Hand-over note after the visit to a sewer inspection contractor.

They survey pipes from DN600 upwards, box culverts and silted channels, often half full. Wheeled carriers sink in silt and float rafts drift, so they want an amphibious twin-screw crawler that swims, crosses mud and carries cameras. They run their own fleet and pay for its repairs. Worn, scratched or broken parts must be replaceable in their workshop with hand tools.

What they need:

- It works in a DN600 pipe and can be lowered level into a 1,000 mm chamber on one hook. Length at most 950 mm, mass at most 20 kg. The lifting point takes 700 N.
- At least 30 m a minute in calm water.
- Two hours' work on one charge, then back in the water within five minutes, without tools.
- The operator looks ahead and astern, at both side walls and up at the crown, in the dark. The pipe's cross-section is measured during the run.
- It connects to their present reels: 150 m of 4.5 mm tether with two cores of 0.25 mm². If it sticks, it is hauled back from the tail with 500 N.
- It carries a 1.5 kg sonar frame that they will build.
- IP68. Site rules allow only 24 V class equipment in the wet.
- It stands in vans at -10 to +50 °C.

We expect to sell 100 a year. Works cost should stay under $15,000 each, with at most $20,000 for tooling over the whole machine, because the design may change after the first season.

Our works mills, turns, welds and assembles. Regular suppliers cover castings, mouldings, extrusions, sheet metal, forgings, printed plastics, rubber, circuit boards, coating and heat treatment.

# The design

**What the pipe and the tether dictate**

The tether can't power the machine. Two 0.25 mm² cores of 150 m make a loop of about 21 ohm, which passes at most 24²/(4 × 21) = 7 W. The crawler needs its own battery, and the tether carries data.

The hardest duty is aground in a DN600 pipe. I put the screws 314 mm apart with a blade radius of 87 mm. Each then touches the wall at 47.5° from the bottom, since sin⁻¹(157/213) = 47.5°. With 17 kg of crawler and 1.5 kg of frame, each screw presses with 181/(2 cos 47.5°) = 134 N. At a friction of 0.6 it needs 134 × 0.6 × 0.087 = 7.0 N m to turn.

**Drums that carry the machine**

Each drum is 644 mm long, 140 mm across in the middle and 104 mm at the ends. The pair displaces about 17.7 litres, roughly the crawler's own mass, and the hull adds about 6 litres. Plain drums 100 mm across would give only 10 litres and leave the hull awash. Foam in the four end caps adds a little.

Two blades, 17 mm high, wind round each drum with a lead of 196 mm. At 200 rpm that is 39 m a minute without slip. The hands are opposite, so counter-rotation drives straight ahead.

**Printed shells, because of the tooling limit**

The shells need four different bladed shapes: a barrel and a cone for each hand. A two-half mould can't release a helical blade, and four tools with moving cores won't fit into $20,000. Turning and milling the drums from aluminium would waste most of each billet. I choose PA12 printed from powder, with 2.4 mm walls and an epoxy coat.

A 644 mm drum is longer than common powder chambers, so it has three sections. Spigots are bonded with epoxy and held by four M3 screws at each seam.

**Motors inside the drums**

Motors in the hull would take the boards' room and need a sealed chain case down to each screw. The drums are empty, so each holds a 52 mm brushless gearmotor. It gives 0.031 N m/A × 30 × 0.86 × 8.8 A = 7 N m, and 10 N m at the current limit. That equals the hardest duty, with nothing spare for slope or tether drag except the short-term peak. Above 5 N m the drive runs at half speed.

The motor hangs on a fixed, hollow rear axle. A hexagon, 17 mm across flats, takes its reaction to the arm. Its shaft turns the front bulkhead through a sliding hexagon that passes torque only. An aluminium jacket with twenty fins spreads the heat. I estimate 80 to 96 °C in the winding when aground, still to be tested.

Two spaced 6805 bearings locate the drum at the rear, and two 6902 carry the front. Each end carries about 67 N, so axle and seal sizes set the bearings, not load. From 20 °C to either end of the van's range, the nylon moves about 1.7 mm against the aluminium rails (644 × 30 × 0.000087). The front axle can slide 3 mm each way; the rest is for swelling in water, still to be measured. Two lip seals stand at each end, behind a collar that keeps rags off.

**Rails and arms**

A 6061 rail, 26 × 10 mm, is screwed to each 45° bilge of the hull. It clears the blades by 10 mm. Milled arms reach from its ends to the axles.

The recovery pull sizes them. The tow eye stands 38 mm left of the middle, so with both screws jammed the left one can take 500 × 195/314 = 310 N, or all 500 N if it alone snags. Its rear arm sees that at the screw's axis, and 6061-T6 is guaranteed only about 240 MPa. A tongue of 7.5 mm with a pair of inner lap screws would reach 500 × 103 / 106 mm³ = 486 MPa. The tongues at the rails' ends are therefore 10 mm thick, with one inner screw and two outer ones: 500 × 102 / 263 mm³ = 194 MPa. Under them the arms are 9 mm thick, which gives 500 × 92.5 / 243 mm³ = 190 MPa at the outer screws. The arms' seats for the sonar frame are 2 mm deep and see 500 × 65 / 180 mm³ = 181 MPa; at 3 mm deep it would be 246 MPa. Only the middle of each rail is pocketed to save weight, because a pocket beside the outer hull screws could see up to 500 × 102 / 154 mm³ = 331 MPa. These sums ignore the help of the stiff drum. The drum tapers under the arms, so they too clear the blades by 10 mm.

**Hull, lid and lifting**

The hull is milled from 6061, 350 × 186 × 104 mm. A casting would take a share of the tooling money and need machining on every sealing face anyway. The lid seals radially on a spigot, so its twelve M3 screws don't have to squeeze the cord.

The handle is a bent 5052 bar, 12 × 10 mm. Taken as a simple beam over its 176 mm span, 700 N gives 30.8 N m, or about 160 MPa, and 5052-H32 is guaranteed no more. The lid holds the feet apart, which the sum leaves out.

**Seeing all round without wet joints**

An exposed pan-and-tilt head needs two moving seals in grit. I put the zoom camera under a fixed 110 mm polycarbonate dome instead. It pans endlessly through a slip ring and tilts from -10° to +90°. Both axes use a geared 20 mm stepper and are rated at 0.2 N m. The foam ring that keeps lamp glare from the lens drags an estimated 0.03 N m. An allowance of 0.3 kg, 20 mm off the tilt axis, adds 0.06 N m.

Fixed cameras look ahead and astern. Two large lamps sit in aluminium side wings, and three twin lamps light the bow's flanks and the stern. Scratched glasses come out from outside, behind screwed bezels.

The bought laser profiler stands on a 174 mm boom. Its window begins 2 mm behind the tail caps, so only the tether crosses its plane.

**Battery and cables**

A 24-cell pack of 300 Wh lasts two hours at an average of 150 W. It drops into a well in the lid, mates with a keyed plug and is held by four captive thumb screws.

Each motor cable, 7.8 mm thick, leaves through the axle's 9 mm bore, turns inside the tail cap, follows the rear arm and plugs into the stern. The tether's pull goes through a wire-mesh grip to the tow eye, and a slack bight protects the plug.

**Building and repairing it**

Each screw unit is built and leak-tested alone. The hull gets its windows, stern fittings, wings and rails, then the tray with boards and camera head. The screw units are bolted to the rails, the leads plugged in, and lid, handle and battery follow.

To renew a worn drum, the workshop takes the plug off the motor cable, because it can't pass the carrier's hexagon, and removes caps, arms and bulkheads. The drive slides out astern and goes into a new shell.

**Check against the brief**

The motor plugs in the model that follows are still unchanged. They hold up its release, and so do the handle's strength, the costing and the buyer's answers on running time, floats, bare concrete, worn shells and sonar. The model still has the 300 Wh battery with its present well and drives, and no side floats.

- DN600: met for size; the handle ends 124 mm above the pipe's axis, of 300 mm. Driving aground takes the whole rated torque, and smooth concrete gives the blades no hold, so it is to be tested. Reversing can wedge the screws against the wall: each then presses with 181/(2 cos 47.5° - 1.2 sin 47.5°) = 388 N and needs 20 N m; the drives cut out after 3 s of stall and the tether hauls the crawler back. Must it drive and reverse on bare concrete? If so, drives and blades must change.
- Length: met, 832 of 950 mm. With a width of 488 mm the diagonal is 965 mm, so it fits level into the chamber; how level it hangs is to be tested.
- Mass: met. The budget is 16 kg, and my tally of parts is nearer 17 kg, of 20 kg allowed.
- Speed: 39 m a minute before slip, which may take 23%; thrust and drag are to be worked out, then tested.
- Swimming: it floats by calculation, 17.7 + 6 = 23.7 litres for 17 kg; how it swims is to be tested. Mud: to be tested.
- Two hours: holds only up to an average of 150 W, with no reserve; the real draw is to be tested. Missed if it crawls aground all the time, where I estimate 1.2 hours. Two hours of that take at least 2 × 300 / 1.2 = 500 Wh, a larger well and stronger drives, because 0.8 kg more battery raises the torque aground to 7.0 × 19.3 / 18.5 = 7.3 N m. Does the buyer need it, or will a second pack do?
- Change of battery: no tools; the five minutes are to be timed.
- Views: met for direction; how well the zoom camera's infrared lamps show the walls and crown is to be tested. Cross-section: met above the water; below it the sonar frame has to measure. The model has no socket for a sonar; does the buyer need one? If so, a stern socket and its wiring must be added.
- Tether: met for cable and cores. Each reel needs a matching modem, and the link over 150 m is to be tested.
- Lifting, 700 N: not shown; the handle must be recalculated as a frame, or thickened, then proof-tested.
- Recovery, 500 N: holds by calculation, even if one screw takes it all; to be proof-tested.
- Sonar frame: met on land, 15 N on tapped holes in rails and arms. Missed afloat, where it must carry its own floats, because I estimate only 1 N m of righting moment otherwise. Will the buyer build those in? If not, the crawler needs side floats of its own, and their room between the screws and a DN600 wall has to be checked.
- IP68 and van temperatures: to be tested.
- 24 V class: met, 25.2 V at full charge.
- Repairs with hand tools: met for windows and dome. Missed for a drum: it is renewed as a whole shell, and the nine-core motor plug must then be wired again, which may need a soldering iron. The rear seals wait on that plug too. The plug must become a type with crimped contacts, fitted with hand pliers; one for these currents is still to be found. The blades have no wear strip, and on bare concrete they may lose half their height in 50 to 100 hours. Will the buyer renew shells that often? If not, they need a replaceable strip.
- Cost: not costed; priced parts must show both limits before release. Printed shells and milled metalwork serve the tooling limit.

design.py (build123d, millimetres) builds the pieces and their assembly, and ends with product, the parts list, where each made piece names the folder of its shop programs. Its other words: bodies: what moves as one, the first standing still; joins: how the copies of a body hold; joints: a tree, each at 0 in the pose drawn; couples: gears, screws, belts and cables; order: each copy with the way it comes from, and how far; show: about six seconds of the product at work; carries: the load of its use; yearly: how many are made in a year; spec: the ratings, loads, sizes and flows of such a product; drives: what moves each axis; tools: tool points with their payload; unit: two parts of one bought reducer or screw; harnesses: wires and cables with their ends, holds and runs, cut to length. Part 1 of 4:

FILE: design.py
"""Twin-screw amphibious pipe inspection crawler. The bow faces -y; the robot's left is +x."""

from functools import cache
from math import atan2, cos, degrees, radians, sin, sqrt, tan
from typing import NamedTuple

from build123d import *


SIDES = (-1, 1)  # right, left
ENDS = (-1, 1)  # front, rear

# Screws. Their pieces are built along z; end pieces have z = 0 on the drum's end face, +z outward.
AXIS_X, MID_Y = 157, 172
DRUM_R, DRUM_END_R, DRUM_WALL = 70, 52, 2.4
BARREL_HALF, CONE_L, CONE_CROWN = 118, 204, 14  # the cone's outline peaks so far behind its rim
DRUM_HALF = BARREL_HALF + CONE_L
LEAD, STARTS = 196, 2
BLADE_H, BLADE_CREST, BLADE_ROOT, BLADE_BLEND, BLADE_END, BLADE_RUN_OUT, BLADE_TIP_H = 17, 3, 5, 2.5, 194, 28, 2.5
BLADE_PHASE = {-1: 45, 1: -10}  # from the top toward +x, at mid length
AXIS_Z = DRUM_R + BLADE_H
SOCKET_R, SPIGOT_L, SPIGOT_WALL, PLASTIC_PLAY = 67.2, 16, 2, 0.25
SEAM_SCREW_Z, SEAM_SCREW_ANGLE, SEAM_LINE = 6, 65, 0.4
FLANGE_R, FLANGE_T, MOUTH_R, MOUTH_L, BULKHEAD_PCD = 48, 4, 36, 13, 84
BULKHEAD_RING_Z, DRUM_CORD, DRUM_GLAND, DRUM_GROOVE = -8.5, 3, 2.3, 4.15

# Drum bearings and seals. The rear end locates the drum; the front end floats each way as the drum warms and swells.
SEAL_D, SEAL_W, AXLE_D, END_FLOAT = 35, 7, 25, 3
MAIN_BEARING, FRONT_BEARING, PILOT_BEARING = (25, 37, 7), (15, 28, 7), (40, 52, 7)  # 6805, 6902 and 6808
MAIN_BEARING_Z, MAIN_SPACER, FRONT_BEARING_Z, FRONT_SPACER, SPACER_WALL = -17, 12, -24, 18, 1.5
THRUST_Z = MAIN_BEARING_Z - 2 * MAIN_BEARING[2] - MAIN_SPACER
FRONT_THRUST_Z = FRONT_BEARING_Z - 2 * FRONT_BEARING[2] - FRONT_SPACER
REAR_SEAL_Z, FRONT_SEAL_Z, FRONT_POT_D, FRONT_POT_Z, PILOT_Z = -14, -17, 24, -91, -86
GUARD_D, GUARD_H, GUARD_GAP = 39, 5, 0.5  # a collar that turns round the carrier's hub keeps rags and grit from the seals
AXLE_SHOULDER_Z, AXLE_TIP_Z, AXLE_HEX, AXLE_THREAD, AXLE_BORE, STUB_BORE = 2, 22, 17, 16, 9, 10
SEAL_LEAD_D, SEAL_LEAD_L = 22.5, 3  # DIN 3760 lead-in for the lips

# Drum motor. The gearmotor lies forward, where it balances the battery afloat.
HUB_D, HUB_Z, HUB_FLOOR_Z, GEARBOX_FRONT_Z = 28, -117, -94, -126
DRIVER_HEX, DRIVER_D, DRIVER_L, DRIVER_PLAY, HUB_CORNER_R = 20, 21.4, 20, 0.2, 3.2  # the driver's flats end short of the socket's round corners
MOTOR_D, ENCODER_L, MOTOR_L, GEARBOX_L = 52, 15, 75, 60
GEARBOX_Z = -2 * DRUM_HALF - GEARBOX_FRONT_Z
MOTOR_TAIL_Z = GEARBOX_Z + GEARBOX_L + MOTOR_L + ENCODER_L
GEAR_RATIO, MOTOR_PILOT, MOTOR_PCD, SHAFT_D, SHAFT_L, KEY_W, KEY_L = 30, 32, 42, 12, 28, 4, 18
KEY_TOP, KEYWAY_TOP, SLIP_FIT = 7.5, 7.8, 0.03  # DIN 6885, 4 x 4 on a 12 shaft; play on the diameter
PLATE_T, PLATE_SEAT, PLATE_SLEEVE, SLEEVE_WALL = 8, 6.5, 47, 1.5
JACKET_L, JACKET_WALL, JACKET_PLAY, CAP_SEAT, CAP_NECK, CAP_BORE = 160, 1.2, 0.1, 7, 12, 19.75
FIN_D, FIN_T, FIN_GAP, FINS, FIRST_FIN_Z = 70, 1, 6, 20, 10
TUBE_D, TUBE_WALL, TUBE_SEAT, TUBE_SEAT_L, TUBE_Z = 32, 1, 29.75, 28, THRUST_Z - 3  # tube and shank end short of the turning circlip

# Noses, arms and rails; x runs from the screw's axis toward the hull
LEAN = 45
NOSE_Z, NOSE_R, NOSE_L, NOSE_WALL, NOSE_BAND = 8, 50, 74, 2, 16
NOSE_SCREW_Z, NOSE_SCREW_ANGLES, NOSE_SEAT_R = 16, (-80, -40, 40, 80), 46.5
CARRIER_R, CARRIER_BORE_R, CARRIER_Z = 43, 37, 9
FLOAT_Z, CABLE_SLOT_W, CABLE_SLOT_TOP = 27, 12, 54
LEG_Z, LEG_T, LEG_FOOT = 13, 9, 18
LEG_FACE = LEG_Z + LEG_T
ARM_W, ARM_TOP, ARM_UNDER, ARM_END_Z, ARM_KNEE_Z, ARM_SLOPE = 26, 107, 88, -59, -12, 40
SONAR_SEAT, SONAR_SEAT_W, SONAR_SEAT_DEPTH = 65, 13, 2
RAIL_T, TONGUE_W, TONGUE_END_Z = 10, 22, -17
RAIL_HALF = DRUM_HALF + TONGUE_END_Z
LAP_SCREWS = [(0, -51), (-6, -29), (6, -29)]  # a single inner screw spares the tongue where it bends most
LEG_SCREWS = [(u, w) for u in (23.5, 34.5) for w in (-7, 7)]
RAIL_SCREWS = (-122, -60, 60, 122)
RAIL_POCKET_W, RAIL_POCKET_DEPTH, RAIL_LAND = 19, 7.5, 15
RAIL_SPARE_HOLES = [(w, e * z) for w in (-7, 7) for e in ENDS for z in (181, 229)]

# Hull, lid and wings share one origin: the middle of the bow's top edge
SEAM_Z = 239
HULL_HALF, HULL_L, BOW_HALF, FACET_Y = 93, 350, 37, 42
KEEL_Z, CHIN_Z = -104, -72
CHIN_R = CHIN_Z - KEEL_Z
CHIN_POCKET, CHIN_POCKET_ALONG, CHIN_POCKET_Z, CHIN_POCKET_DEPTH = (28, 11), 24, -82.5, 4
CHIN_POCKET_R = 2  # its corners are round
CHINE_Z = HULL_HALF - AXIS_X + AXIS_Z + ARM_TOP * sqrt(2) - SEAM_Z
FACET = degrees(atan2(FACET_Y, HULL_HALF - BOW_HALF))
SIDE_WALL, END_WALL, POCKET_R = 7, 12, 10
TRAY_Z, BOSS_Z, RIB_Z, BOSS_HALF = -91, -64, -9, 71
TERRACES, SUMPS, BILGE_WALL = (-67, -70, -73, -76, -79, -83, -86, -88.5, TRAY_Z), (-96, -99, -101.5), 3.5  # floors, and the wall beside each
BAYS, BAY_WALL, BAY_FLOOR, BAY_TOP = ((48, 104), (120, 286)), 2.5, -62, -11
LID_T, LID_SKIN, LID_SPIGOT, LID_PLAY = 16, 2.5, 8, 0.1
LID_CORD, LID_GLAND, LID_GROOVE, LID_RING_Z = 2.65, 2.1, 3.6, -4
NOTCH_W, NOTCH_Z, LID_SCREW_IN = 6.6, 4, 3.5
LID_SCREW_Y, LID_SCREW_FACET, LID_SCREW_STERN = (84, 152, 220, 306), 12, 47
LID_JACK_X, LID_RIM = 80, 4
DOME_Y, DOME_R, DOME_WALL = 86, 55, 3
COLLAR_R, COLLAR_Z, COLLAR_CHAMFER, COLLAR_BLEND = 79, 41, 10, 9.5
DOME_FLANGE_R, DOME_SEAT_Z, DOME_ROOM_R, DOME_PCD, DOME_RING_T = 60.5, 29, 68, 129, 3
HANDLE_Y, HANDLE_W, HANDLE_T, HANDLE_EDGE = 168, 12, 10, 1.5
HANDLE_X, HANDLE_SHOULDER_Z, HANDLE_SLOPE, HANDLE_BEND = HULL_HALF - HANDLE_T / 2, 72, 25, 22  # its centre line
HANDLE_TAB, HANDLE_TAB_Z, HANDLE_SCREW_Z = 6, 2.5, 9
WING_FRONT, WING_REAR, WING_X, POD_REAR = 56, 366, 151, 94
WING_SECTION = [(HULL_HALF, -1), (124, -1), (WING_X, -11), (WING_X, -50), (122, -59), (HULL_HALF, -59)]
WING_WEB, WING_ROOF, WING_BLEND, FIN_ROOT_Y, FIN_TIP_Y = 3, 3.5, 6, 325, 348
SCALLOP_Y, SCALLOP_X, SCALLOP_DEEPEST = 106, 109, 195
ARCH_Y, ARCH_HALF, ARCH_Z = 210, 107, -20
RIBS, RIB_HALF = (112, 294), 80
WING_SCREWS = [(RIBS[0], -19), (RIBS[0], -40), (RIBS[1], -19)]
LAMP_X, LAMP_Z = 124, -30.5
LAMP_WIRE_Y, LAMP_WIRE_D = 83, 6

# Windows and lamps; z = 0 is the outer face, +z outward
LAMP_D, LAMP_BEZEL_T, LAMP_PCD, LAMP_GLASS_D, LAMP_OPENING = 50, 5, 42, 35, 28
DISH_R, DISH_RISE, DISH_SLOPE, DISH_SCREW_SEAT = 18.5, 3, 30, (7, 2.5)  # the lamp's dish is wider above, and its top screw is sunk in it
LAMP_BOARD_D, LAMP_BOARD_Z, LED_PCD = 27, -18, 15
WINDOW_D, WINDOW_PCD, WINDOW_GLASS_D, WINDOW_OPENING, WINDOW_Z = 40, 30, 24, 18, -44
BEZEL_T, GLASS_T, BOARD_T, SEAT_PLAY = 3, 3, 1.6, 0.2
SMALL_CORD, SMALL_GLAND, SMALL_GROOVE, OPTIC_PLAY = 2, 1.5, 2.7, 0.4
CUSHION_T, CUSHION_GAP, GLASS_FLOAT, GLASS_GLAND = 0.5, 0.4, 0.3, 1.6
TWIN_L, TWIN_W, TWIN_PITCH, TWIN_LENS, TWIN_TILT, TWIN_ALONG, TWIN_Z = 52, 36, 15, 13, 60, 29, -34
TWIN_SCREWS = [(-21.5, 0), (21.5, 0), (0, -13.5), (0, 13.5)]
TWIN_GLASS, TWIN_BOARD, GASKET_T, GASKET_GAP = (34, 19), (40, 28), 1.5, 1.2
CAMERA_W, CAMERA_L, LENS_THREAD, LENS_WALL, LENS_NUT_D, LENS_NUT_T = 28, 20, 12, 3, 15.5, 2  # M12 x 0.5 lens mount

# Stern fittings as (x, z)
REAR_WINDOW, REAR_LAMP, BOOM, PANEL_ROW = (-55, -38), (56, -38), (0, -60), -74.5
TETHER, TOW_EYE, BUTTON, VALVE = (25, PANEL_ROW), (38, -96), (0, -32), (-25, PANEL_ROW)
MOTOR_SOCKETS = [(s * 52, PANEL_ROW) for s in SIDES]
PANEL, PANEL_T = [(27, -11), (27, -61), (68, -61), (68, -88)], 4  # the wall is thinned for fittings that a nut holds
PANEL_PLAY, KEY_FLAT, SOCKET_D, BUTTON_D, RING_NUT_T = 0.3, 0.8, 16, 12, 3
BOOM_L, BOOM_D, BOOM_FOOT_D, BOOM_FOOT_T, BOOM_STEM_D, BOOM_STEM_L = 174, 22, 34, 5, 20, 16
BOOM_BORE, BOOM_TAP_DRILL_L, BOOM_RING, PROFILER_PITCH = 12, 110, 24, 0.75

# Battery; its pieces have z = 0 on top of the coaming
COAMING_FRONT, COAMING_LIP, COAMING_Z = 180, 4, 25
BATTERY_Y, BATTERY_W, BATTERY_L, BATTERY_FLANGE, COVER_T = 258.5, 150, 148, 7, 6
CASE_W, CASE_L, CASE_DEPTH, CASE_WALL, CASE_R, COVER_RECESS = 120, 138, 43.5, 1.5, 8.5, 4
WELL_Z, WELL_WALL, WELL_PLAY, PACK_H, PAD_T = -21, 2, 0.5, 51, 3
KEY_RIB, KEY_RIB_R, DECK_PLUG_Y, DECK_PLUG_D, PACK_SOCKET_D = 3, 10, -20, 20, 22  # turned round, the case stands on its rib
VENT_Y, VENT_PAD_D, VENT_PAD_H, VENT_THREAD = -36, 44, 2.5, 16
THUMB_INSERT_D, THUMB_INSERT_L, THUMB_INSERT_PITCH, THUMB_BOSS_Z, THUMB_BOSS_W = 6, 8, 0.75, 8.5, 12
THUMB_SCREWS = [(x, y) for x in (-68, 68) for y in (-36, 52)]
COVER_SCREWS = [(x, y) for x in (-68, 68) for y in (-66, 0, 66)]

# Tray and boards
TRAY_W, TRAY_FRONT, TRAY_REAR, TRAY_T, STANDOFF_H = 120, 56, 311, 2, 8
FRAME_Y, STERN_LEDGE_Y = 130, 306
TRAY_SCREWS = [(x, y) for x in (-42, 42) for y in (FRAME_Y, STERN_LEDGE_Y)]
MAIN_BOARD, MAIN_Y = (116, 100), 186
DRIVER_BOARD, DRIVER_X, DRIVER_Y = (56, 60), 30, 271
MODULE, MODULE_X, MODULE_Y = (32, 62), 44, 92
MAIN_HOLES = [(x, y) for x in (-54, 54) for y in (-46, 46)]
DRIVER_HOLES = [(x, y) for x in (-24, 24) for y in (-26, 26)]
MODULE_HOLES = [(-12, -27), (12, 27)]
SWITCH_PORTS, MODEM_PORTS, PORT_H = (-19, -9.5, 0, 9.5, 19), (-19, 9.5, 19), 4.2
TIE_MOUNTS, TIE_Z, TIE_MOUNT_H = [(RIB_HALF, RIBS[0]), (HULL_HALF - BAY_WALL, 160), (HULL_HALF - BAY_WALL, 258)], -40, 4
STANDOFFS = ([(x, MAIN_Y + y) for x, y in MAIN_HOLES]
             + [(s * DRIVER_X + x, DRIVER_Y + y) for s in SIDES for x, y in DRIVER_HOLES]
             + [(s * MODULE_X + x, MODULE_Y + y) for s in SIDES for x, y in MODULE_HOLES])

# Pan stage; z = 0 is the underside of its deck
SPACER_H, DECK_T = 45, 3
DECK_Z = TRAY_Z + TRAY_T + SPACER_H
SPACERS = [(x, y) for x in (-20, 20) for y in (-22, 22)]
PAN_BEARING, TILT_BEARING = (15, 24, 5), (8, 16, 5)  # 6802 and 688
PAN_HOUSING_D, PAN_HOUSING_L, PAN_PILOT, PAN_PCD, PAN_LOWER_Z = 42, 17, 28, 35, -13
GEAR_MODULE, PAN_TEETH, PINION_TEETH, BACKLASH = 0.8, 60, 20, 0.08
PAN_CENTRES = GEAR_MODULE * (PAN_TEETH + PINION_TEETH) / 2
GEAR_Z, GEAR_W, PINION_Z, YOKE_Z, SPINDLE_BORE, YOKE_PILOT = 6, 6, 5.5, 16, 8, 14
YOKE_SCREWS = [(-12, 0), (12, 0)]
STEPPER_D, STEPPER_L, STEPPER_EARS, STEPPER_EAR_T = 20, 15.5, 14, 1
STEPPER_SHAFT, STEPPER_FLAT, STEPPER_SHAFT_L, BORE_MOUTH = 4, 1.5, 13, 4.8
SLIP_RING_L, SLIP_FLANGE_T, SLIP_ROTOR_L = 22, 2.5, 9
INDEX_R, SENSOR_SCREW_X = 20, 30

# Camera ball; its origin is where pan and tilt cross, in the dome's centre
BALL_Z, BALL_R, BALL_WALL, BALL_HALF, LENS_Z, LENS_D = COLLAR_Z, 48, 2, 21.5, 13, 21
TILT_RANGE = (-10, 90)
INFRARED_ROWS = {16.5: range(-27, 208, 18), 21: (36, 54, 72, 108, 126, 144)}  # radius and angles round the lens; all shine over the lid's collar
INFRARED_D, INFRARED_BOARD_R, INFRARED_BOARD_W, INFRARED_BOARD_Y = 3, 23, 38, 26
HOOD_D, HOOD_Y = 24, 30
LIGHT_SEAL_D, LIGHT_SEAL_BORE, LIGHT_SEAL_T, LIGHT_SEAL_R, LIGHT_SEAL_ANGLE = 28, 23, 5, 46, 15  # the dome squeezes its rim by 0.9
YOKE_IN, YOKE_OUT, YOKE_W, YOKE_BASE, YOKE_TOP = 22.5, 29.5, 28, 4, 19
YOKE_FOOT = DECK_Z + YOKE_Z - BALL_Z
CRADLE_IN, CRADLE_OUT, CRADLE_L, CRADLE_TOP, CRADLE_FLOOR, CRADLE_UNDER = 14.5, 19.5, 44, 8, -4, -8
TRUNNION_SEAT, TRUNNION_FLAT, TILT_BEARING_X, STOP_R, STOP_ANGLE, YOKE_WIRE_Z = 7, 3, 23.5, 33, 18, -55
SHELL_SCREW_Y, CHEEK_SCREWS, CHEEK_BOSS = 18, [(-8.5, -24), (8.5, -24)], 4

LEAD_IN, EDGE_BREAK = 0.8, 0.6
RING_PRESS, RING_PLAY, JOURNAL_PRESS, SHAFT_PLAY = 0.005, 0.015, 0.004, 0.02  # on the radius
PITCH = {2: 0.4, 2.5: 0.45, 3: 0.5, 4: 0.7, 5: 0.8, 6: 1}
CLEARANCE = {2.5: 2.9, 3: 3.4, 4: 4.5, 5: 5.5}
FINE = 1.5  # pitch of the axle, gland and connector threads


# ---------------------------------------------------------------- places

def polar(radius, angle):
    return radius * cos(radians(angle)), radius * sin(radians(angle))


def bolt_circle(pcd, count, start=0):
    return [polar(pcd / 2, start + 360 * k / count) for k in range(count)]


def level(z):
    """A face that looks up."""
    return Plane.XY.offset(z)


def spots(face, points, depth=0, back=False):
    """Places on a face, so far under it, with z out of the face, or into it if they are reached from the back."""
    return [Plane(face.from_local_coords((x, y, -depth)), face.x_dir, -face.z_dir if back else face.z_dir) for x, y in points]


def radial(radius, z, angles):
    return [Plane((*polar(radius, a), z), (0, 0, 1), (*polar(1, a), 0)) for a in angles]


def sideways(side, x, points):
    """Places (y, z) on a face that looks to that side."""
    return [Plane((side * x, y, z), (0, 1, 0), (side, 0, 0)) for y, z in points]


def bow(x, z, y=0):
    return Plane((x, y, z), (1, 0, 0), (0, -1, 0))


def stern(x, z):
    return Plane((x, HULL_L, z), (-1, 0, 0), (0, 1, 0))


def panel(x, z):
    return stern(x, z).offset(PANEL_T - END_WALL)


def facet(side, along, z, tilt=0):
    dx, dy = polar(1, FACET)
    run, rise = polar(1, tilt)
    return Plane((side * (BOW_HALF + along * dx), along * dy, z), (side * dx * run, dy * run, rise), (side * dy, -dx, 0))


def screw_axis(side, end=1, reach=0):
    """On a screw's axis, so far from its middle toward that end; x points at the rail."""
    dx, dz = polar(1, LEAN)
    return Plane((side * AXIS_X, MID_Y + end * reach, AXIS_Z), (-side * dx, 0, dz), (0, end, 0))


WINDOWS = [bow(0, WINDOW_Z), stern(*REAR_WINDOW)]
TWINS = [*(facet(s, TWIN_ALONG, TWIN_Z, TWIN_TILT) for s in SIDES), stern(*REAR_LAMP)]
LAMPS = {s: bow(s * LAMP_X, LAMP_Z, WING_FRONT) for s in SIDES}
LAMP_SCREWS, WINDOW_SCREWS = bolt_circle(LAMP_PCD, 3, 90), bolt_circle(WINDOW_PCD, 3, 90)
LID_NOTCHES = [p for s in SIDES for p in (facet(s, LID_SCREW_FACET, 0), *sideways(s, HULL_HALF, [(y, 0) for y in LID_SCREW_Y]),
                                         stern(s * LID_SCREW_STERN, 0))]
JACK_NOTCHES = [stern(s * LID_JACK_X, 0) for s in SIDES]
LID_SCREWS, LID_JACKS = ([tuple(p.offset(-LID_SCREW_IN).origin)[:2] for p in notches] for notches in (LID_NOTCHES, JACK_NOTCHES))
BILGE_SEATS = [Plane(screw_axis(s).from_local_coords((ARM_TOP, 0, z)) - Vector(0, 0, SEAM_Z), z_dir=-screw_axis(s).x_dir)
               for s in SIDES for z in RAIL_SCREWS]
QUARTERS = (0, 90, 180, 270)
BULKHEAD_SCREWS = bolt_circle(BULKHEAD_PCD, 4)
MOTOR_SCREWS, PAN_SCREWS = bolt_circle(MOTOR_PCD, 4, 45), bolt_circle(PAN_PCD, 3, 60)
TUBE_SCREW_Z = (TUBE_Z - 9, GEARBOX_Z + JACKET_L + 1 + CAP_NECK / 2)
STOP_SCREW = polar(STOP_R, STOP_ANGLE - 90)
INFRARED_LAMPS = [polar(radius, a) for radius, angles in INFRARED_ROWS.items() for a in angles]
LIGHT_SEAL_SEAT = Plane((0, 0, 0), (1, 0, 0), (0, *polar(1, 180 - LIGHT_SEAL_ANGLE))).offset(LIGHT_SEAL_R)


def twist(z):
    """How far a right-hand blade has wound at z."""
    return 360 * z / LEAD


# ---------------------------------------------------------------- holes

class Drilling(NamedTuple):
    """A drilled hole; it goes in along -z of its place."""
    place: Plane
    d: float
    depth: float
    sink: float = 0
    thread: float = 0
    pitch: float = 0
    thread_depth: float = 0
    reamed: bool = False


def drilled(places, d, depth, reamed=False):
    return [Drilling(p, d, depth, reamed=reamed) for p in places]


def clearance(places, size, depth, sunk=False):
    """Sunk holes take an ISO 10642 head."""
    return [Drilling(p, CLEARANCE[size], depth, 2.24 * size * sunk) for p in places]


def tapped(places, size, length, pitch=None):
    """Threaded two pitches past that length, and drilled two more."""
    pitch = pitch or PITCH[size]
    return [Drilling(p, size - pitch, length + 4 * pitch, 0, size, pitch, length + 2 * pitch) for p in places]


def half_section(*corners):
    """The half section of a round piece from corners (r, z), or (r, z, chamfer)."""
    with BuildSketch(Plane.XZ) as section:
        Polygon(*(c[:2] for c in corners), align=None)
        for r, z, size in (c for c in corners if len(c) == 3):
            chamfer(section.vertices().sort_by_distance((r, z, 0))[0], size)
    return section.sketch


def ring_section(bore, outside, z0, z1):
    return half_section((bore / 2, z0), (outside / 2, z0), (outside / 2, z1), (bore / 2, z1))


@cache
def hole_shape(d, depth, sink, thread, pitch, thread_depth, reamed):
    bore = thread or d
    mouth = [(sink / 2, 0), (bore / 2, (bore - sink) / 2)] if sink else [(bore / 2, 0)]
    if thread:
        mouth += [(thread / 2, -thread_depth), (d / 2, -thread_depth)]
    with BuildPart() as hole:
        revolve(half_section((0, 0.2), (mouth[0][0], 0.2), *mouth, (d / 2, -depth), (0, -depth - 0.3 * d)), Axis.Z)
    return hole.part


def drill(holes):
    add([hole_shape(*h[1:]).moved(h.place.location) for h in holes], mode=Mode.SUBTRACT)


def seat_floor(face, size, depth, core=0):
    """The floor of a round seat, or of one with round ends if size is (length, width); a core is left standing."""
    with BuildSketch(face.offset(-depth)) as seat:
        SlotOverall(*size) if isinstance(size, tuple) else Circle(size / 2)
        if core:
            Circle(core / 2, mode=Mode.SUBTRACT)
    return seat.sketch


def recess(face, size, depth, core=0):
    extrude(seat_floor(face, size, depth, core), depth, dir=face.z_dir, mode=Mode.SUBTRACT)


def keyed(d, play=0):
    """A stem with a flat on top that clocks it or, with play, its hole."""
    with BuildSketch() as outline:
        Circle((d + play) / 2)
        with Locations((0, (d + play) / 2 - KEY_FLAT)):
            Rectangle(d, d, align=(Align.CENTER, Align.MIN), mode=Mode.SUBTRACT)
        if play:
            fillet([v for v in outline.vertices() if v.Y > 1], 3.2)
    return outline.sketch


def glass_seats(bezel_d, bezel_t, glass_d):
    """Seats for a flush bezel and its glass, which floats between a cushion and an O-ring, each as (size, depth, core)."""
    bore, floor = glass_d + SEAT_PLAY, bezel_t + CUSHION_GAP + GLASS_T + GLASS_FLOAT
    return {"bezel seat": (bezel_d + SEAT_PLAY, bezel_t), "glass seat": (bore, floor),
            "seal groove": (bore, floor + GLASS_GLAND - GLASS_FLOAT, bore - 2 * SMALL_GROOVE)}


WINDOW_SEATS = {**glass_seats(WINDOW_D, BEZEL_T, WINDOW_GLASS_D), "nut seat": (LENS_NUT_D + 1, END_WALL - LENS_WALL)}
LAMP_SEATS = {**glass_seats(LAMP_D, LAMP_BEZEL_T, LAMP_GLASS_D), "board seat": (LAMP_BOARD_D + 0.4, BOARD_T - LAMP_BOARD_Z)}
TWIN_SEATS = {"bezel seat": ((TWIN_L + SEAT_PLAY, TWIN_W + SEAT_PLAY), BEZEL_T),
              "glass seat": (tuple(v + SEAT_PLAY for v in TWIN_GLASS), BEZEL_T + GLASS_T + GASKET_GAP)}


def recesses(faces, seats):
    for face in faces:
        for seat in seats.values():
            recess(face, *seat)

# ---------------------------------------------------------------- screws

def cone_radius(z):
    """The cone's outline is a parabola."""
    return DRUM_R - (DRUM_R - DRUM_END_R) * z * (z + 2 * CONE_CROWN) / (CONE_L * (CONE_L + 2 * CONE_CROWN))


def parabola(start, middle, end):
    """The control points of a parabola through three points."""
    return start, tuple(2 * m - (a + b) / 2 for a, m, b in zip(start, middle, end)), end


def blade_section(z, radius, height):
    """A blade's section; its flanks blend into the skin."""
    toe, crest = BLADE_ROOT / 2 + BLADE_BLEND, radius(z) + height
    with BuildSketch(Plane.XZ) as section:
        with BuildLine():
            for s in SIDES:
                root, tip = Vector(radius(z + s * BLADE_ROOT / 2) - 0.15, z + s * BLADE_ROOT / 2), Vector(crest, z + s * BLADE_CREST / 2)
                blend = Bezier((radius(z + s * toe) - 0.15, z + s * toe), root, root + (tip - root) * (BLADE_BLEND / BLADE_H))
                Line(blend @ 1, tip)
                Line(blend @ 0, (radius(z) - DRUM_WALL / 2, z))
            Line((crest, z - BLADE_CREST / 2), (crest, z + BLADE_CREST / 2))
        make_face()
    return section.sketch


def blades(hand, z0, z1, radius, height):
    """Lofts through sections that wind round the z axis."""
    steps = round(twist(z1 - z0) / 12)
    places = [z0 + (z1 - z0) * k / steps for k in range(steps + 1)]
    blade = loft([blade_section(z, radius, height(z)).rotate(Axis.Z, hand * twist(z)) for z in places], mode=Mode.PRIVATE)
    with PolarLocations(0, STARTS):
        add(blade)


def seam_places(hand, radius):
    """The seam screws, in the cone's frame."""
    return radial(radius, SEAM_SCREW_Z, [hand * SEAM_SCREW_ANGLE + a for a in QUARTERS])


def cone_seats(hand):
    """Where the front and the rear cone sit on the barrel, so that the blades run on."""
    return [Rot(flip, 0, 0) * Pos(0, 0, BARREL_HALF) * Rot(0, 0, hand * twist(BARREL_HALF)) for flip in (180, 0)]


SPIGOT_R = SOCKET_R - PLASTIC_PLAY
SEAM_INSERT_HOLE, INSERT_HOLE = (4, 5.6), (5, 8.8)  # diameter, depth


def drum_barrel(hand):
    """The middle section with its blades; a cone is bonded and screwed onto each spigot."""
    bore, inside = SPIGOT_R - SPIGOT_WALL, DRUM_R - DRUM_WALL
    with BuildPart() as spigot:  # with blind bosses for the inserts
        revolve(half_section((inside + 0.2, -5), (inside + 0.2, 0), (SPIGOT_R, 0), (SPIGOT_R, SPIGOT_L, LEAD_IN), (bore, SPIGOT_L), (bore, -1.5)), Axis.Z)
        with BuildSketch(*seam_places(hand, SPIGOT_R - 1)):
            Circle(SEAM_INSERT_HOLE[0] / 2 + SPIGOT_WALL)
        extrude(amount=1 - SEAM_INSERT_HOLE[1] - SPIGOT_WALL)
        recesses(seam_places(hand, SPIGOT_R), {"insert": SEAM_INSERT_HOLE})
    with BuildPart() as barrel:
        revolve(half_section((inside, -BARREL_HALF), (DRUM_R, -BARREL_HALF, SEAM_LINE), (DRUM_R, BARREL_HALF, SEAM_LINE), (inside, BARREL_HALF)), Axis.Z)
        blades(hand, -BARREL_HALF - 6, BARREL_HALF + 6, lambda z: DRUM_R, lambda z: BLADE_H)
        for end in ENDS:
            split(bisect_by=Plane((0, 0, end * BARREL_HALF), z_dir=(0, 0, end)), keep=Keep.BOTTOM)
        with Locations(*cone_seats(hand)):
            add(spigot.part)
    return barrel.part


def make_right_drum_barrel():
    return drum_barrel(1)


def make_left_drum_barrel():
    return drum_barrel(-1)


def cone_blade_height(z):
    """The blade runs out toward the drum's end."""
    return BLADE_H - (BLADE_H - BLADE_TIP_H) * (max(0, z - BLADE_END + BLADE_RUN_OUT) / BLADE_RUN_OUT) ** 2


def drum_cone(hand):
    neck, floor = CONE_L - MOUTH_L, CONE_L - FLANGE_T
    under = floor - 3.5
    outside = [(cone_radius(z), z) for z in (2 * SEAM_SCREW_Z, SEAM_SCREW_Z + CONE_L / 2, CONE_L)]
    inside = [(cone_radius(z) - DRUM_WALL, z) for z in (under, (under + SPIGOT_L + 1) / 2, SPIGOT_L + 1)]
    inserts = spots(level(floor), bolt_circle(BULKHEAD_PCD, 4, hand * SEAM_SCREW_ANGLE))
    with BuildPart() as cone:
        with BuildSketch(Plane.XZ):
            with BuildLine():
                Bezier(*parabola(*outside))
                Polyline(outside[-1], (FLANGE_R, CONE_L), (FLANGE_R, floor), (MOUTH_R + LEAD_IN, floor), (MOUTH_R, floor - 2),
                         (MOUTH_R, neck), (MOUTH_R + 3, neck), (MOUTH_R + 3, under), inside[0])
                Bezier(*parabola(*inside))
                Polyline(inside[-1], (SOCKET_R, SPIGOT_L), (SOCKET_R, 1.5), (SOCKET_R + 0.5, 0), (DRUM_R, 0), outside[0])
            make_face()
        revolve(axis=Axis.Z)
        blades(hand, -6, BLADE_END, cone_radius, cone_blade_height)
        split(bisect_by=Plane.XY)
        with BuildSketch(*(p.offset(-2.5) for p in inserts)):  # blind bosses for the inserts
            Circle(INSERT_HOLE[0])
        extrude(amount=-INSERT_HOLE[1])
        recesses(inserts, {"insert": INSERT_HOLE})
        drill(clearance(seam_places(hand, DRUM_R), 3, DRUM_WALL + 1, sunk=True))
    return cone.part


def make_right_drum_cone():
    return drum_cone(1)


def make_left_drum_cone():
    return drum_cone(-1)


BULKHEAD_HOLES = clearance(spots(level(0), BULKHEAD_SCREWS), 4, FLANGE_T, sunk=True)
BULKHEAD_BACK = 1 - MOUTH_L
CELL_D, CELL_DEPTH, CELL_PCD = 11, 9, 53  # flat-bottomed holes lighten the bulkheads from behind
TEST_PORT, *BULKHEAD_CELLS = bolt_circle(CELL_PCD, 12, 45)
TEST_PORT_HOLE = tapped(spots(level(0), [TEST_PORT]), 5, -BULKHEAD_BACK)  # each drum is leak-tested here
DRIVE_CELLS, FRONT_CELLS = (spots(level(BULKHEAD_BACK + CELL_DEPTH), cells, back=True) for cells in (BULKHEAD_CELLS, [TEST_PORT, *BULKHEAD_CELLS]))
BORE_CLIP, FRONT_CLIP, SHAFT_CLIP, SMALL_CLIP = (38.2, 1.6), (29, 1.3), (23.9, 1.3), (14.4, 1.3)  # SB 37, SB 28, SW 25 and SW 15 grooves: diameter, width
PILOT_CLIP, PILOT_END_Z = (38.5, 1.6), PILOT_Z - PILOT_BEARING[2]  # SW 40 groove behind the pilot bearing


def bulkhead_rim():
    """Rag guard, flange, spigot and O-ring groove of both bulkheads."""
    rim, spigot = FLANGE_R - 2 * PLASTIC_PLAY, MOUTH_R - PLASTIC_PLAY
    top, bottom = BULKHEAD_RING_Z + DRUM_GROOVE / 2, BULKHEAD_RING_Z - DRUM_GROOVE / 2
    return [(SEAL_D / 2, GUARD_H, LEAD_IN), (GUARD_D / 2, GUARD_H, 0.4), (GUARD_D / 2, 0), (rim, 0, 0.4), (rim, -FLANGE_T), (spigot, -FLANGE_T),
            (spigot, top), (MOUTH_R - DRUM_GLAND, top), (MOUTH_R - DRUM_GLAND, bottom), (spigot, bottom), (spigot, BULKHEAD_BACK, 0.5)]


def lighten(cells):
    with BuildSketch(*cells) as floors:
        Circle(CELL_D / 2)
    extrude(floors.sketch, CELL_DEPTH, mode=Mode.SUBTRACT)


def drive_bulkhead_section():
    seat, boss, end = MAIN_BEARING[1] / 2 - RING_PRESS, (CELL_PCD - CELL_D) / 2 - 0.1, THRUST_Z - 5
    groove, clip = BORE_CLIP[0] / 2, THRUST_Z - BORE_CLIP[1]
    return half_section(*bulkhead_rim(), (boss, BULKHEAD_BACK), (boss, end, 0.5), (seat, end, LEAD_IN), (seat, clip), (groove, clip),
                        (groove, THRUST_Z), (seat, THRUST_Z), (seat, MAIN_BEARING_Z), (16.5, MAIN_BEARING_Z), (16.5, REAR_SEAL_Z), (SEAL_D / 2, REAR_SEAL_Z))


def make_drive_bulkhead():
    with BuildPart() as bulkhead:
        revolve(drive_bulkhead_section(), Axis.Z)
        lighten(DRIVE_CELLS)
        drill(BULKHEAD_HOLES + TEST_PORT_HOLE)
    return bulkhead.part


def front_bulkhead_section():
    seat, groove, clip = FRONT_BEARING[1] / 2 - RING_PRESS, FRONT_CLIP[0] / 2, FRONT_BEARING_Z + FRONT_CLIP[1]
    pilot, pot, end = PILOT_BEARING[0] / 2 + JOURNAL_PRESS, FRONT_BEARING[1] / 2 + 2.5, PILOT_END_Z - 4
    pilot_groove, pilot_clip = PILOT_CLIP[0] / 2, PILOT_END_Z - PILOT_CLIP[1]
    collar, waist, neck = (CELL_PCD - CELL_D) / 2 - 0.1, FRONT_SEAL_Z - 3, FRONT_THRUST_Z - 3
    return half_section(*bulkhead_rim(), (collar, BULKHEAD_BACK), (collar, waist), (pot, waist), (pot, neck), (HUB_D / 2, neck),
                        (HUB_D / 2, PILOT_Z + 2), (collar, PILOT_Z + 2),
                        (collar, PILOT_Z), (pilot, PILOT_Z), (pilot, PILOT_END_Z), (pilot_groove, PILOT_END_Z), (pilot_groove, pilot_clip),
                        (pilot, pilot_clip), (pilot, end, LEAD_IN), (HUB_D / 2, end), (HUB_D / 2, HUB_Z, 0.5), (0, HUB_Z),
                        (0, FRONT_POT_Z), (FRONT_POT_D / 2, FRONT_POT_Z), (FRONT_POT_D / 2, FRONT_THRUST_Z), (seat, FRONT_THRUST_Z),
                        (seat, FRONT_BEARING_Z), (groove, FRONT_BEARING_Z), (groove, clip), (seat, clip), (seat, FRONT_SEAL_Z, 0.5),
                        (SEAL_D / 2, FRONT_SEAL_Z))


def hub_socket(z=HUB_FLOOR_Z):
    with BuildSketch(level(z)) as socket:
        RegularPolygon((DRIVER_HEX + DRIVER_PLAY) / 2, 6, major_radius=False)
        fillet(socket.vertices(), HUB_CORNER_R)
    return socket.sketch


def make_front_bulkhead():
    """A blind pot for the stub axle's bearings, a seat for the motor's pilot bearing, and a hexagon socket for its driver."""
    with BuildPart() as bulkhead:
        revolve(front_bulkhead_section(), Axis.Z)
        extrude(hub_socket(), HUB_Z - HUB_FLOOR_Z, mode=Mode.SUBTRACT)
        chamfer(bulkhead.faces().sort_by(Axis.Z)[0].inner_wires()[0].edges(), LEAD_IN)
        lighten(FRONT_CELLS)
        drill(BULKHEAD_HOLES)
    return bulkhead.part


def bearing_spacer(bearing, length):
    """It stands between the outer rings."""
    outside = bearing[1] / 2 - 0.1
    with BuildPart() as spacer:
        revolve(half_section((outside - SPACER_WALL, 0), (outside, 0, 0.3), (outside, length, 0.3), (outside - SPACER_WALL, length)), Axis.Z)
    return spacer.part


def make_main_spacer():
    return bearing_spacer(MAIN_BEARING, MAIN_SPACER)


def make_front_spacer():
    return bearing_spacer(FRONT_BEARING, FRONT_SPACER)


RELIEF_D, RELIEF_W, RELIEF_R = 13.7, 4, 1  # thread relief, to the DIN 76 diameter
HEX_TOP = LEG_Z - RELIEF_W


def axle_end():
    """Thread, the round that takes the hexagon, and the cone that opens the seals' lips."""
    return [(AXLE_THREAD / 2, AXLE_TIP_Z, 1), (AXLE_THREAD / 2, HEX_TOP), (SEAL_LEAD_D / 2, HEX_TOP, 2.5), (SEAL_LEAD_D / 2, AXLE_SHOULDER_Z),
            (AXLE_D / 2, AXLE_SHOULDER_Z - SEAL_LEAD_L)]


def axle_relief():
    with BuildSketch(Plane.XZ) as relief:
        with Locations((RELIEF_D / 2, HEX_TOP)):
            RectangleRounded(AXLE_THREAD / 2, RELIEF_W, RELIEF_R, align=Align.MIN)
    return relief.sketch


def axle_flats():
    with BuildSketch(level(AXLE_SHOULDER_Z)) as flats:
        RegularPolygon((AXLE_HEX - 0.06) / 2, 6, major_radius=False)
    return flats.sketch


def axle_hexagon():
    extrude(seat_floor(level(AXLE_SHOULDER_Z), 2 * AXLE_D, 0) - axle_flats(), HEX_TOP - AXLE_SHOULDER_Z, mode=Mode.SUBTRACT)


AXLE_END_Z, GLAND_THREAD, GLAND_THREAD_L = TUBE_Z - TUBE_SEAT_L, 16, 8
GLAND_CORD, GLAND_RING_SEAT = 1.5, (20.25, 1.15)  # diameter, depth
AXLE_HOLES = tapped(radial(TUBE_SEAT / 2, TUBE_SCREW_Z[0], QUARTERS), 4, 4.9)
AXLE_GLAND_HOLE = tapped(spots(level(AXLE_END_Z), [(0, 0)], back=True), GLAND_THREAD, GLAND_THREAD_L - 0.5, FINE)


def drive_axle_section():
    journal, shank, groove, ring = AXLE_D / 2, TUBE_SEAT / 2, SHAFT_CLIP[0] / 2, GLAND_RING_SEAT[0] / 2
    clip, ring_floor = MAIN_BEARING_Z + SHAFT_CLIP[1], AXLE_END_Z + GLAND_RING_SEAT[1]
    return half_section(*axle_end(), (journal, clip), (groove, clip), (groove, MAIN_BEARING_Z), (journal, MAIN_BEARING_Z), (journal, THRUST_Z),
                        (14, THRUST_Z), (14, TUBE_Z), (shank, TUBE_Z, 0.5), (shank, AXLE_END_Z, LEAD_IN),
                        (ring, AXLE_END_Z), (ring, ring_floor), (AXLE_BORE / 2, ring_floor), (AXLE_BORE / 2, AXLE_TIP_Z, LEAD_IN))


def make_drive_axle():
    """Its bore is wet as far as the gland, so the tube's screw holes are blind, in the full wall beyond the gland's hole."""
    with BuildPart() as axle:
        revolve(drive_axle_section(), Axis.Z)
        revolve(axle_relief(), Axis.Z, mode=Mode.SUBTRACT)
        axle_hexagon()
        drill(AXLE_HOLES + AXLE_GLAND_HOLE)
    return axle.part


STUB_SEAT_D, STUB_END_Z, STUB_STOP_Z = FRONT_BEARING[0] - SLIP_FIT, FRONT_THRUST_Z - END_FLOAT + 0.5, FRONT_BEARING_Z + END_FLOAT
STUB_HOLE = drilled(spots(level(STUB_END_Z), [(0, 0)], back=True), STUB_BORE, -3 - STUB_END_Z)


def stub_axle_section():
    """It slides in both inner rings; a blow on the nose ends with its shoulder on the first of them."""
    seat, step = STUB_SEAT_D / 2, STUB_STOP_Z + 1.5
    return half_section(*axle_end(), (AXLE_D / 2, step + SEAL_LEAD_L), (SEAL_LEAD_D / 2, step), (9, step), (9, STUB_STOP_Z), (seat, STUB_STOP_Z),
                        (seat, STUB_END_Z, 0.5), (0, STUB_END_Z), (0, AXLE_TIP_Z))


def make_stub_axle():
    with BuildPart() as axle:
        revolve(stub_axle_section(), Axis.Z)
        revolve(axle_relief(), Axis.Z, mode=Mode.SUBTRACT)
        axle_hexagon()
        drill(STUB_HOLE)
    return axle.part


TUBE_ENDS = (GEARBOX_Z + JACKET_L + 1, TUBE_Z)
TUBE_HOLES = clearance([p for z in TUBE_SCREW_Z for p in radial(TUBE_D / 2, z, QUARTERS)], 4, 3)


def make_motor_tube():
    with BuildPart() as tube:
        revolve(ring_section(TUBE_D - 2 * TUBE_WALL, TUBE_D, *TUBE_ENDS), Axis.Z)
        drill(TUBE_HOLES)
    return tube.part


# Plate, jacket, cap and driver have z = 0 on the gearbox's face
JACKET_BORE_R = (MOTOR_D + JACKET_PLAY) / 2
JACKET_R = JACKET_BORE_R + JACKET_WALL
JACKET_SCREW_Z = (-PLATE_SEAT / 2, JACKET_L - CAP_SEAT / 2)
JACKET_HOLES = clearance([p for z in JACKET_SCREW_Z for p in radial(JACKET_R, z, QUARTERS)], 3, 3)
MOTOR_PLATE_HOLES = clearance(spots(level(0), MOTOR_SCREWS), 5, PLATE_T) + tapped(radial(MOTOR_D / 2, JACKET_SCREW_Z[0], QUARTERS), 3, 5)
MOTOR_CAP_HOLES = (tapped(radial(MOTOR_D / 2, JACKET_SCREW_Z[1], QUARTERS), 3, 5)
                   + tapped(radial(TUBE_SEAT / 2, TUBE_SCREW_Z[1] - GEARBOX_Z, QUARTERS), 4, 5))


def make_motor_plate():
    """It carries the gearbox, and its sleeve rides on the pilot bearing, which centres the shaft in the drum."""
    spigot, pilot, bore = MOTOR_D / 2, MOTOR_PILOT / 2, PILOT_BEARING[1] / 2 + RING_PLAY
    with BuildPart() as plate:
        revolve(half_section((pilot, 0, 0.2), (spigot, 0, 0.5), (spigot, -PLATE_SEAT), (bore + SLEEVE_WALL, -PLATE_SEAT),
                             (bore + SLEEVE_WALL, -PLATE_SLEEVE), (bore + 1, -PLATE_SLEEVE), (bore, 3 - PLATE_SLEEVE), (bore, -PLATE_T),
                             (pilot, -PLATE_T)), Axis.Z)
        drill(MOTOR_PLATE_HOLES)
    return plate.part


def make_motor_jacket():
    """It lies on the gearmotor in heat paste; its fins stand in the air that the drum carries round."""
    with BuildPart() as jacket:
        revolve(half_section((JACKET_BORE_R, -PLATE_SEAT, 0.3), (JACKET_R, -PLATE_SEAT), (JACKET_R, JACKET_L), (JACKET_BORE_R, JACKET_L, 0.3)), Axis.Z)
        with BuildSketch(Plane.XZ):
            with Locations(*((JACKET_R, FIRST_FIN_Z + k * (FIN_T + FIN_GAP)) for k in range(FINS))):
                Rectangle(FIN_D / 2 - JACKET_R, FIN_T, align=Align.MIN)
        revolve(axis=Axis.Z)
        drill(JACKET_HOLES)
    return jacket.part


def make_motor_cap():
    """It joins the jacket to the tube; each stops on a shoulder."""
    spigot, neck, face, top = MOTOR_D / 2, TUBE_SEAT / 2, JACKET_L + 1, JACKET_L + 1 + CAP_NECK
    with BuildPart() as cap:
        revolve(half_section((spigot - 5, JACKET_L - CAP_SEAT), (spigot, JACKET_L - CAP_SEAT, 0.5), (spigot, JACKET_L), (JACKET_R, JACKET_L),
                             (JACKET_R, face), (neck, face), (neck, top, LEAD_IN), (CAP_BORE / 2, top, LEAD_IN), (CAP_BORE / 2, face - 3, LEAD_IN),
                             (spigot - 5, face - 3)), Axis.Z)
        drill(MOTOR_CAP_HOLES)
    return cap.part


def make_cable_bush():
    """It holds the motor's cable in the middle of the cap."""
    bore, stem, top = MOTOR_CABLE_D / 2 + 0.1, CAP_BORE / 2, JACKET_L + 1 + CAP_NECK
    with BuildPart() as bush:
        revolve(half_section((bore, top + 2, LEAD_IN), (stem + 2, top + 2), (stem + 2, top), (stem, top), (stem, top - 3.5, 0.4), (bore, top - 3.5)), Axis.Z)
    return bush.part


def driver_section():
    bore, tip, back = (SHAFT_D + SLIP_FIT) / 2, -SHAFT_L, DRIVER_L - SHAFT_L
    return half_section((bore, tip), (DRIVER_D / 2, tip, 1.5), (DRIVER_D / 2, back), (bore, back, 0.5))


def driver_flats(z=-SHAFT_L):
    with BuildSketch(level(z)) as flats:
        RegularPolygon(DRIVER_HEX / 2, 6, major_radius=False)
    return flats.sketch


def make_hex_driver():
    """Keyed and bonded to the gearbox's shaft; its greased flats slide in the front bulkhead, and pass torque only."""
    with BuildPart() as driver:
        revolve(driver_section(), Axis.Z)
        extrude(driver_flats(), DRIVER_L, mode=Mode.INTERSECT)
        with BuildSketch(level(-SHAFT_L)):
            Rectangle(KEYWAY_TOP, KEY_W + SLIP_FIT, align=(Align.MIN, Align.CENTER))
        extrude(amount=DRIVER_L, mode=Mode.SUBTRACT)
    return driver.part


def make_test_plug():
    with BuildPart() as plug:
        revolve(half_section((0, -6), (2.5, -6, 0.5), (2.5, 0), (5, 0), (5, 3, 1), (0, 3)), Axis.Z)
        hexagon(3, 0.8, 3, Mode.SUBTRACT)
    return plug.part


# ---------------------------------------------------------------- noses, arms and rails

CARRIER_HOLES = (clearance(spots(level(CARRIER_Z), LEG_SCREWS, back=True), 4, LEG_Z - CARRIER_Z, sunk=True)
                 + tapped(radial(CARRIER_R, NOSE_SCREW_Z, NOSE_SCREW_ANGLES), 4, CARRIER_R - CARRIER_BORE_R))
CARRIER_DRAINS = drilled(spots(level(LEG_Z), [polar(27, a) for a in range(60, 301, 48)]), 18, LEG_Z - CARRIER_Z)


def leg_slot():
    with BuildSketch(level(LEG_Z)) as slot:
        with Locations((CARRIER_BORE_R + 1, 0)):
            RectangleRounded(24, ARM_W + 0.1, 5.5)
    return slot.sketch


def make_carrier():
    hub = SEAL_D / 2 - GUARD_GAP
    with BuildPart() as carrier:
        revolve(half_section((0, AXLE_SHOULDER_Z), (hub, AXLE_SHOULDER_Z, 0.5), (hub, CARRIER_Z), (CARRIER_R, CARRIER_Z),
                             (CARRIER_R, LEG_FACE, 0.8), (CARRIER_BORE_R, LEG_FACE, 0.5), (CARRIER_BORE_R, LEG_Z), (0, LEG_Z)), Axis.Z)
        with BuildSketch():
            RegularPolygon(AXLE_HEX / 2, 6, major_radius=False)
        extrude(amount=LEG_Z, mode=Mode.SUBTRACT)
        extrude(leg_slot(), LEG_T, mode=Mode.SUBTRACT)
        drill(CARRIER_HOLES + CARRIER_DRAINS)
    return carrier.part

@cache
def make_nose():
    band, seat = NOSE_Z + NOSE_BAND, CARRIER_R + PLASTIC_PLAY
    with BuildPart() as nose:
        with BuildSketch(Plane.XZ):
            with Locations((0, NOSE_Z)):
                Ellipse(NOSE_R, NOSE_L)
                Rectangle(NOSE_R, NOSE_L, align=Align.MIN, mode=Mode.INTERSECT)
        revolve(axis=Axis.Z)
        with BuildSketch(Plane.XZ):
            with Locations((0, NOSE_Z)):
                Ellipse(NOSE_R - NOSE_WALL, NOSE_L - NOSE_WALL)
            with Locations((0, band + 1)):
                Rectangle(NOSE_R, NOSE_L, align=Align.MIN, mode=Mode.INTERSECT)
        revolve(axis=Axis.Z, mode=Mode.SUBTRACT)
        revolve(half_section((0, NOSE_Z), (seat + 0.8, NOSE_Z), (seat, NOSE_Z + 0.8), (seat, LEG_FACE), (seat - 2.5, LEG_FACE),
                             (seat - 2.5, band + 2), (0, band + 2)), Axis.Z, mode=Mode.SUBTRACT)
        # A fine line sets off the rim band
        line_r = NOSE_R * sqrt(1 - (NOSE_BAND / NOSE_L) ** 2)
        revolve(half_section((line_r - 0.3, band), (line_r + 1, band - 1.3), (line_r + 1, band + 1.3)), Axis.Z, mode=Mode.SUBTRACT)
        with BuildSketch():
            Rectangle(2 * NOSE_R, ARM_W + 0.6, align=(Align.MIN, Align.CENTER))
        extrude(amount=LEG_FACE + 0.3, mode=Mode.SUBTRACT)
        seats = radial(NOSE_SEAT_R, NOSE_SCREW_Z, NOSE_SCREW_ANGLES)
        with BuildSketch(*seats):
            Circle(4.2)
        extrude(amount=5, mode=Mode.SUBTRACT)
        drill(clearance(seats, 4, 4))
    return nose.part


def make_tail_cap():
    with BuildPart() as cap:
        add(make_nose())
        with BuildSketch(Plane.YZ):  # way out for the motor cable
            with Locations((0, LEG_FACE)):
                SlotOverall(2 * (CABLE_SLOT_TOP - LEG_FACE), CABLE_SLOT_W, rotation=90)
        extrude(amount=NOSE_R, mode=Mode.SUBTRACT)
    return cap.part


def make_nose_float():
    """Foam that is poured into a cap, round a former for the motor cable"""
    with BuildPart() as foam:
        with BuildSketch(Plane.XZ):
            with Locations((0, NOSE_Z)):
                Ellipse(NOSE_R - NOSE_WALL - 0.03, NOSE_L - NOSE_WALL - 0.03)
            with Locations((0, FLOAT_Z)):
                Rectangle(NOSE_R, NOSE_L, align=Align.MIN, mode=Mode.INTERSECT)
        revolve(axis=Axis.Z)
        with BuildSketch():
            SlotCenterPoint((NOSE_R / 2, 0), (-2, 0), CABLE_SLOT_W + 3)
        extrude(amount=CABLE_SLOT_TOP + 5, mode=Mode.SUBTRACT)
    return foam.part


LEG_HOLES = (tapped(spots(level(LEG_FACE), LEG_SCREWS), 4, LEG_T)
             + tapped(spots(level(LEG_FACE - SONAR_SEAT_DEPTH), [(SONAR_SEAT, 0)]), 4, LEG_T - SONAR_SEAT_DEPTH))
LAP_HOLES = tapped(sideways(1, ARM_TOP - RAIL_T, LAP_SCREWS), 4, ARM_TOP - RAIL_T - ARM_UNDER)


def arm_side():
    slope = tan(radians(ARM_SLOPE))
    outer = [(ARM_TOP, ARM_KNEE_Z), (ARM_TOP - slope * (LEG_FACE - ARM_KNEE_Z), LEG_FACE)]
    inner = [(ARM_UNDER - slope * (LEG_Z - ARM_KNEE_Z - 1), LEG_Z), (ARM_UNDER, ARM_KNEE_Z + 1)]
    with BuildSketch(Plane.XZ.offset(ARM_W / 2)) as side:
        Polygon((LEG_FOOT, LEG_Z), *inner, (ARM_UNDER, ARM_END_Z), (ARM_TOP, ARM_END_Z), *outer, (LEG_FOOT, LEG_FACE), align=None)
        for knees, radius in ((outer, 10), (inner, 6.5)):
            fillet([side.vertices().sort_by_distance((*k, 0))[0] for k in knees], radius)
    return side.sketch


def tongue_pocket():
    with BuildSketch(Plane.YZ.offset(ARM_TOP - RAIL_T)) as pocket:
        with Locations((0, (TONGUE_END_Z + ARM_END_Z) / 2 - 3)):
            RectangleRounded(TONGUE_W + 0.1, TONGUE_END_Z - ARM_END_Z + 6.6, 4.5)
    return pocket.sketch


def sonar_seat():
    with BuildSketch(level(LEG_FACE - SONAR_SEAT_DEPTH)) as seat:
        with Locations((SONAR_SEAT, 0)):
            SlotCenterToCenter(ARM_W + 2, SONAR_SEAT_W, rotation=90)
    return seat.sketch


def make_arm():
    with BuildPart() as arm:
        extrude(arm_side(), ARM_W, dir=(0, 1, 0))
        chamfer(arm.faces().filter_by(Axis.Y).edges(), EDGE_BREAK)
        extrude(tongue_pocket(), RAIL_T, mode=Mode.SUBTRACT)
        extrude(sonar_seat(), SONAR_SEAT_DEPTH, dir=(0, 0, 1), mode=Mode.SUBTRACT)
        drill(LEG_HOLES + LAP_HOLES)
    return arm.part


# The rail's origin is the middle of its upper face, which looks along +x
LAP_SPOT_D, LAP_SPOT, RAIL_COUNTERBORE_D, RAIL_COUNTERBORE = 8, 0.5, 10, 5.5
TONGUE_BLEND = 1.9  # the tongue's roots are round
RAIL_LAP_SEATS = sideways(1, -LAP_SPOT, [(w, e * (DRUM_HALF + z)) for e in ENDS for w, z in LAP_SCREWS])
RAIL_SEATS = sideways(-1, RAIL_T - RAIL_COUNTERBORE, [(0, z) for z in RAIL_SCREWS])
RAIL_TOP_HOLES = clearance(RAIL_LAP_SEATS, 4, RAIL_T) + tapped(sideways(1, 0, RAIL_SPARE_HOLES), 4, RAIL_T)
RAIL_UNDER_HOLES = clearance(RAIL_SEATS, 5, RAIL_T - RAIL_COUNTERBORE)


def rail_tongues():
    with BuildSketch(Plane.YZ) as tongues:
        RectangleRounded(TONGUE_W, 2 * RAIL_HALF, 4.5)
        Rectangle(ARM_W, 2 * (DRUM_HALF + ARM_END_Z - TONGUE_BLEND))
        fillet([v for v in tongues.vertices() if abs(v.X) < ARM_W / 2 - 1 and abs(v.Y) < DRUM_HALF + ARM_END_Z], TONGUE_BLEND - 0.1)
    return tongues.sketch


def rail_pocket():
    """It lightens the rail between the inner hull screws; beside the outer ones the recovery pull still bends it"""
    near, far = RAIL_SCREWS[1:3]
    with BuildSketch(Plane.YZ.offset(-RAIL_POCKET_DEPTH)) as pocket:
        with Locations((0, (near + far) / 2)):
            RectangleRounded(RAIL_POCKET_W, far - near - RAIL_LAND, 6.5)
    return pocket.sketch


def make_rail():
    with BuildPart() as rail:
        extrude(rail_tongues(), RAIL_T, dir=(-1, 0, 0))
        chamfer([e for e in rail.edges().filter_by(Axis.Z) if e.length > RAIL_HALF], EDGE_BREAK)
        extrude(rail_pocket(), RAIL_POCKET_DEPTH, mode=Mode.SUBTRACT)
        for seats, d in ((RAIL_LAP_SEATS, LAP_SPOT_D), (RAIL_SEATS, RAIL_COUNTERBORE_D)):
            with BuildSketch(*seats):
                Circle(d / 2)
            extrude(amount=RAIL_T, mode=Mode.SUBTRACT)
        drill(RAIL_TOP_HOLES + RAIL_UNDER_HOLES)
    return rail.part


# ---------------------------------------------------------------- hull, lid, wings and handle

def plan_corners(half, wall, rear):
    """Corners of the hull's plan on the +x side, with the three bow faces set in by wall."""
    x = BOW_HALF - wall * tan(radians(FACET / 2))
    return [(x, wall), (half, wall + (half - x) * tan(radians(FACET))), (half, rear)]


def plan(corners, radii):
    """A symmetric outline from its corners on the +x side."""
    with BuildSketch() as outline:
        Polygon(*corners, *((-x, y) for x, y in reversed(corners)), align=None)
        for (x, y), radius in zip(corners, radii):
            fillet([outline.vertices().sort_by_distance((s * x, y, 0))[0] for s in SIDES], radius)
    return outline.sketch


def deck_outline():
    return plan(plan_corners(HULL_HALF, 0, HULL_L), (5, 12, 4))


def opening(inset=0):
    """The hull's mouth, or a line so far inside it."""
    return plan(plan_corners(HULL_HALF - SIDE_WALL - inset, END_WALL + inset, HULL_L - END_WALL - inset), [max(POCKET_R - inset, 6.5)] * 3)


def hold(half, wall, ribs=(), rib_half=0):
    """One level of the hull's inside; ribs stand in to rib_half."""
    corners = plan_corners(half, wall, HULL_L - END_WALL)
    flank = max(half - rib_half, POCKET_R)
    for y in ribs:
        rib = [(half, y - 7 - flank), (rib_half, y - 7), (rib_half, y + 7), (half, y + 7 + flank)]
        if rib[0][1] < corners[1][1]:
            corners[1:2] = [plan_corners(rib_half, wall, 0)[1], *rib[2:]]
        else:
            corners[-1:-1] = rib
    return plan(corners, [POCKET_R] * len(corners))


def slab(outline, z0, z1, mode=Mode.ADD):
    extrude(outline.moved(Location((0, 0, z0))), z1 - z0, dir=(0, 0, 1), mode=mode)


def window_holes(face):
    return tapped(spots(face, WINDOW_SCREWS, BEZEL_T), 3, 5)


def keyed_hole(face, d):
    """The outline of a hole for a keyed stem, just inside the wall."""
    return face.offset(-END_WALL - 0.3) * keyed(d, PANEL_PLAY)


def stern_panel():
    return panel(0, 0) * plan(PANEL, [POCKET_R] * len(PANEL))


def twin_holes(face):
    floor = BEZEL_T + GLASS_T + GASKET_GAP
    return tapped(spots(face, TWIN_SCREWS, BEZEL_T), 3, 5) + drilled(spots(face, TWIN_LEDS, floor), TWIN_LENS, END_WALL - floor)


TWIN_LEDS = [(s * TWIN_PITCH / 2, 0) for s in SIDES]
RIM_HOLES = tapped(spots(level(0), LID_SCREWS), 3, 6)
KEYED_FITTINGS = [(stern(*BOOM), BOOM_STEM_D), *((stern(*p), SOCKET_D) for p in (TETHER, *MOTOR_SOCKETS))]
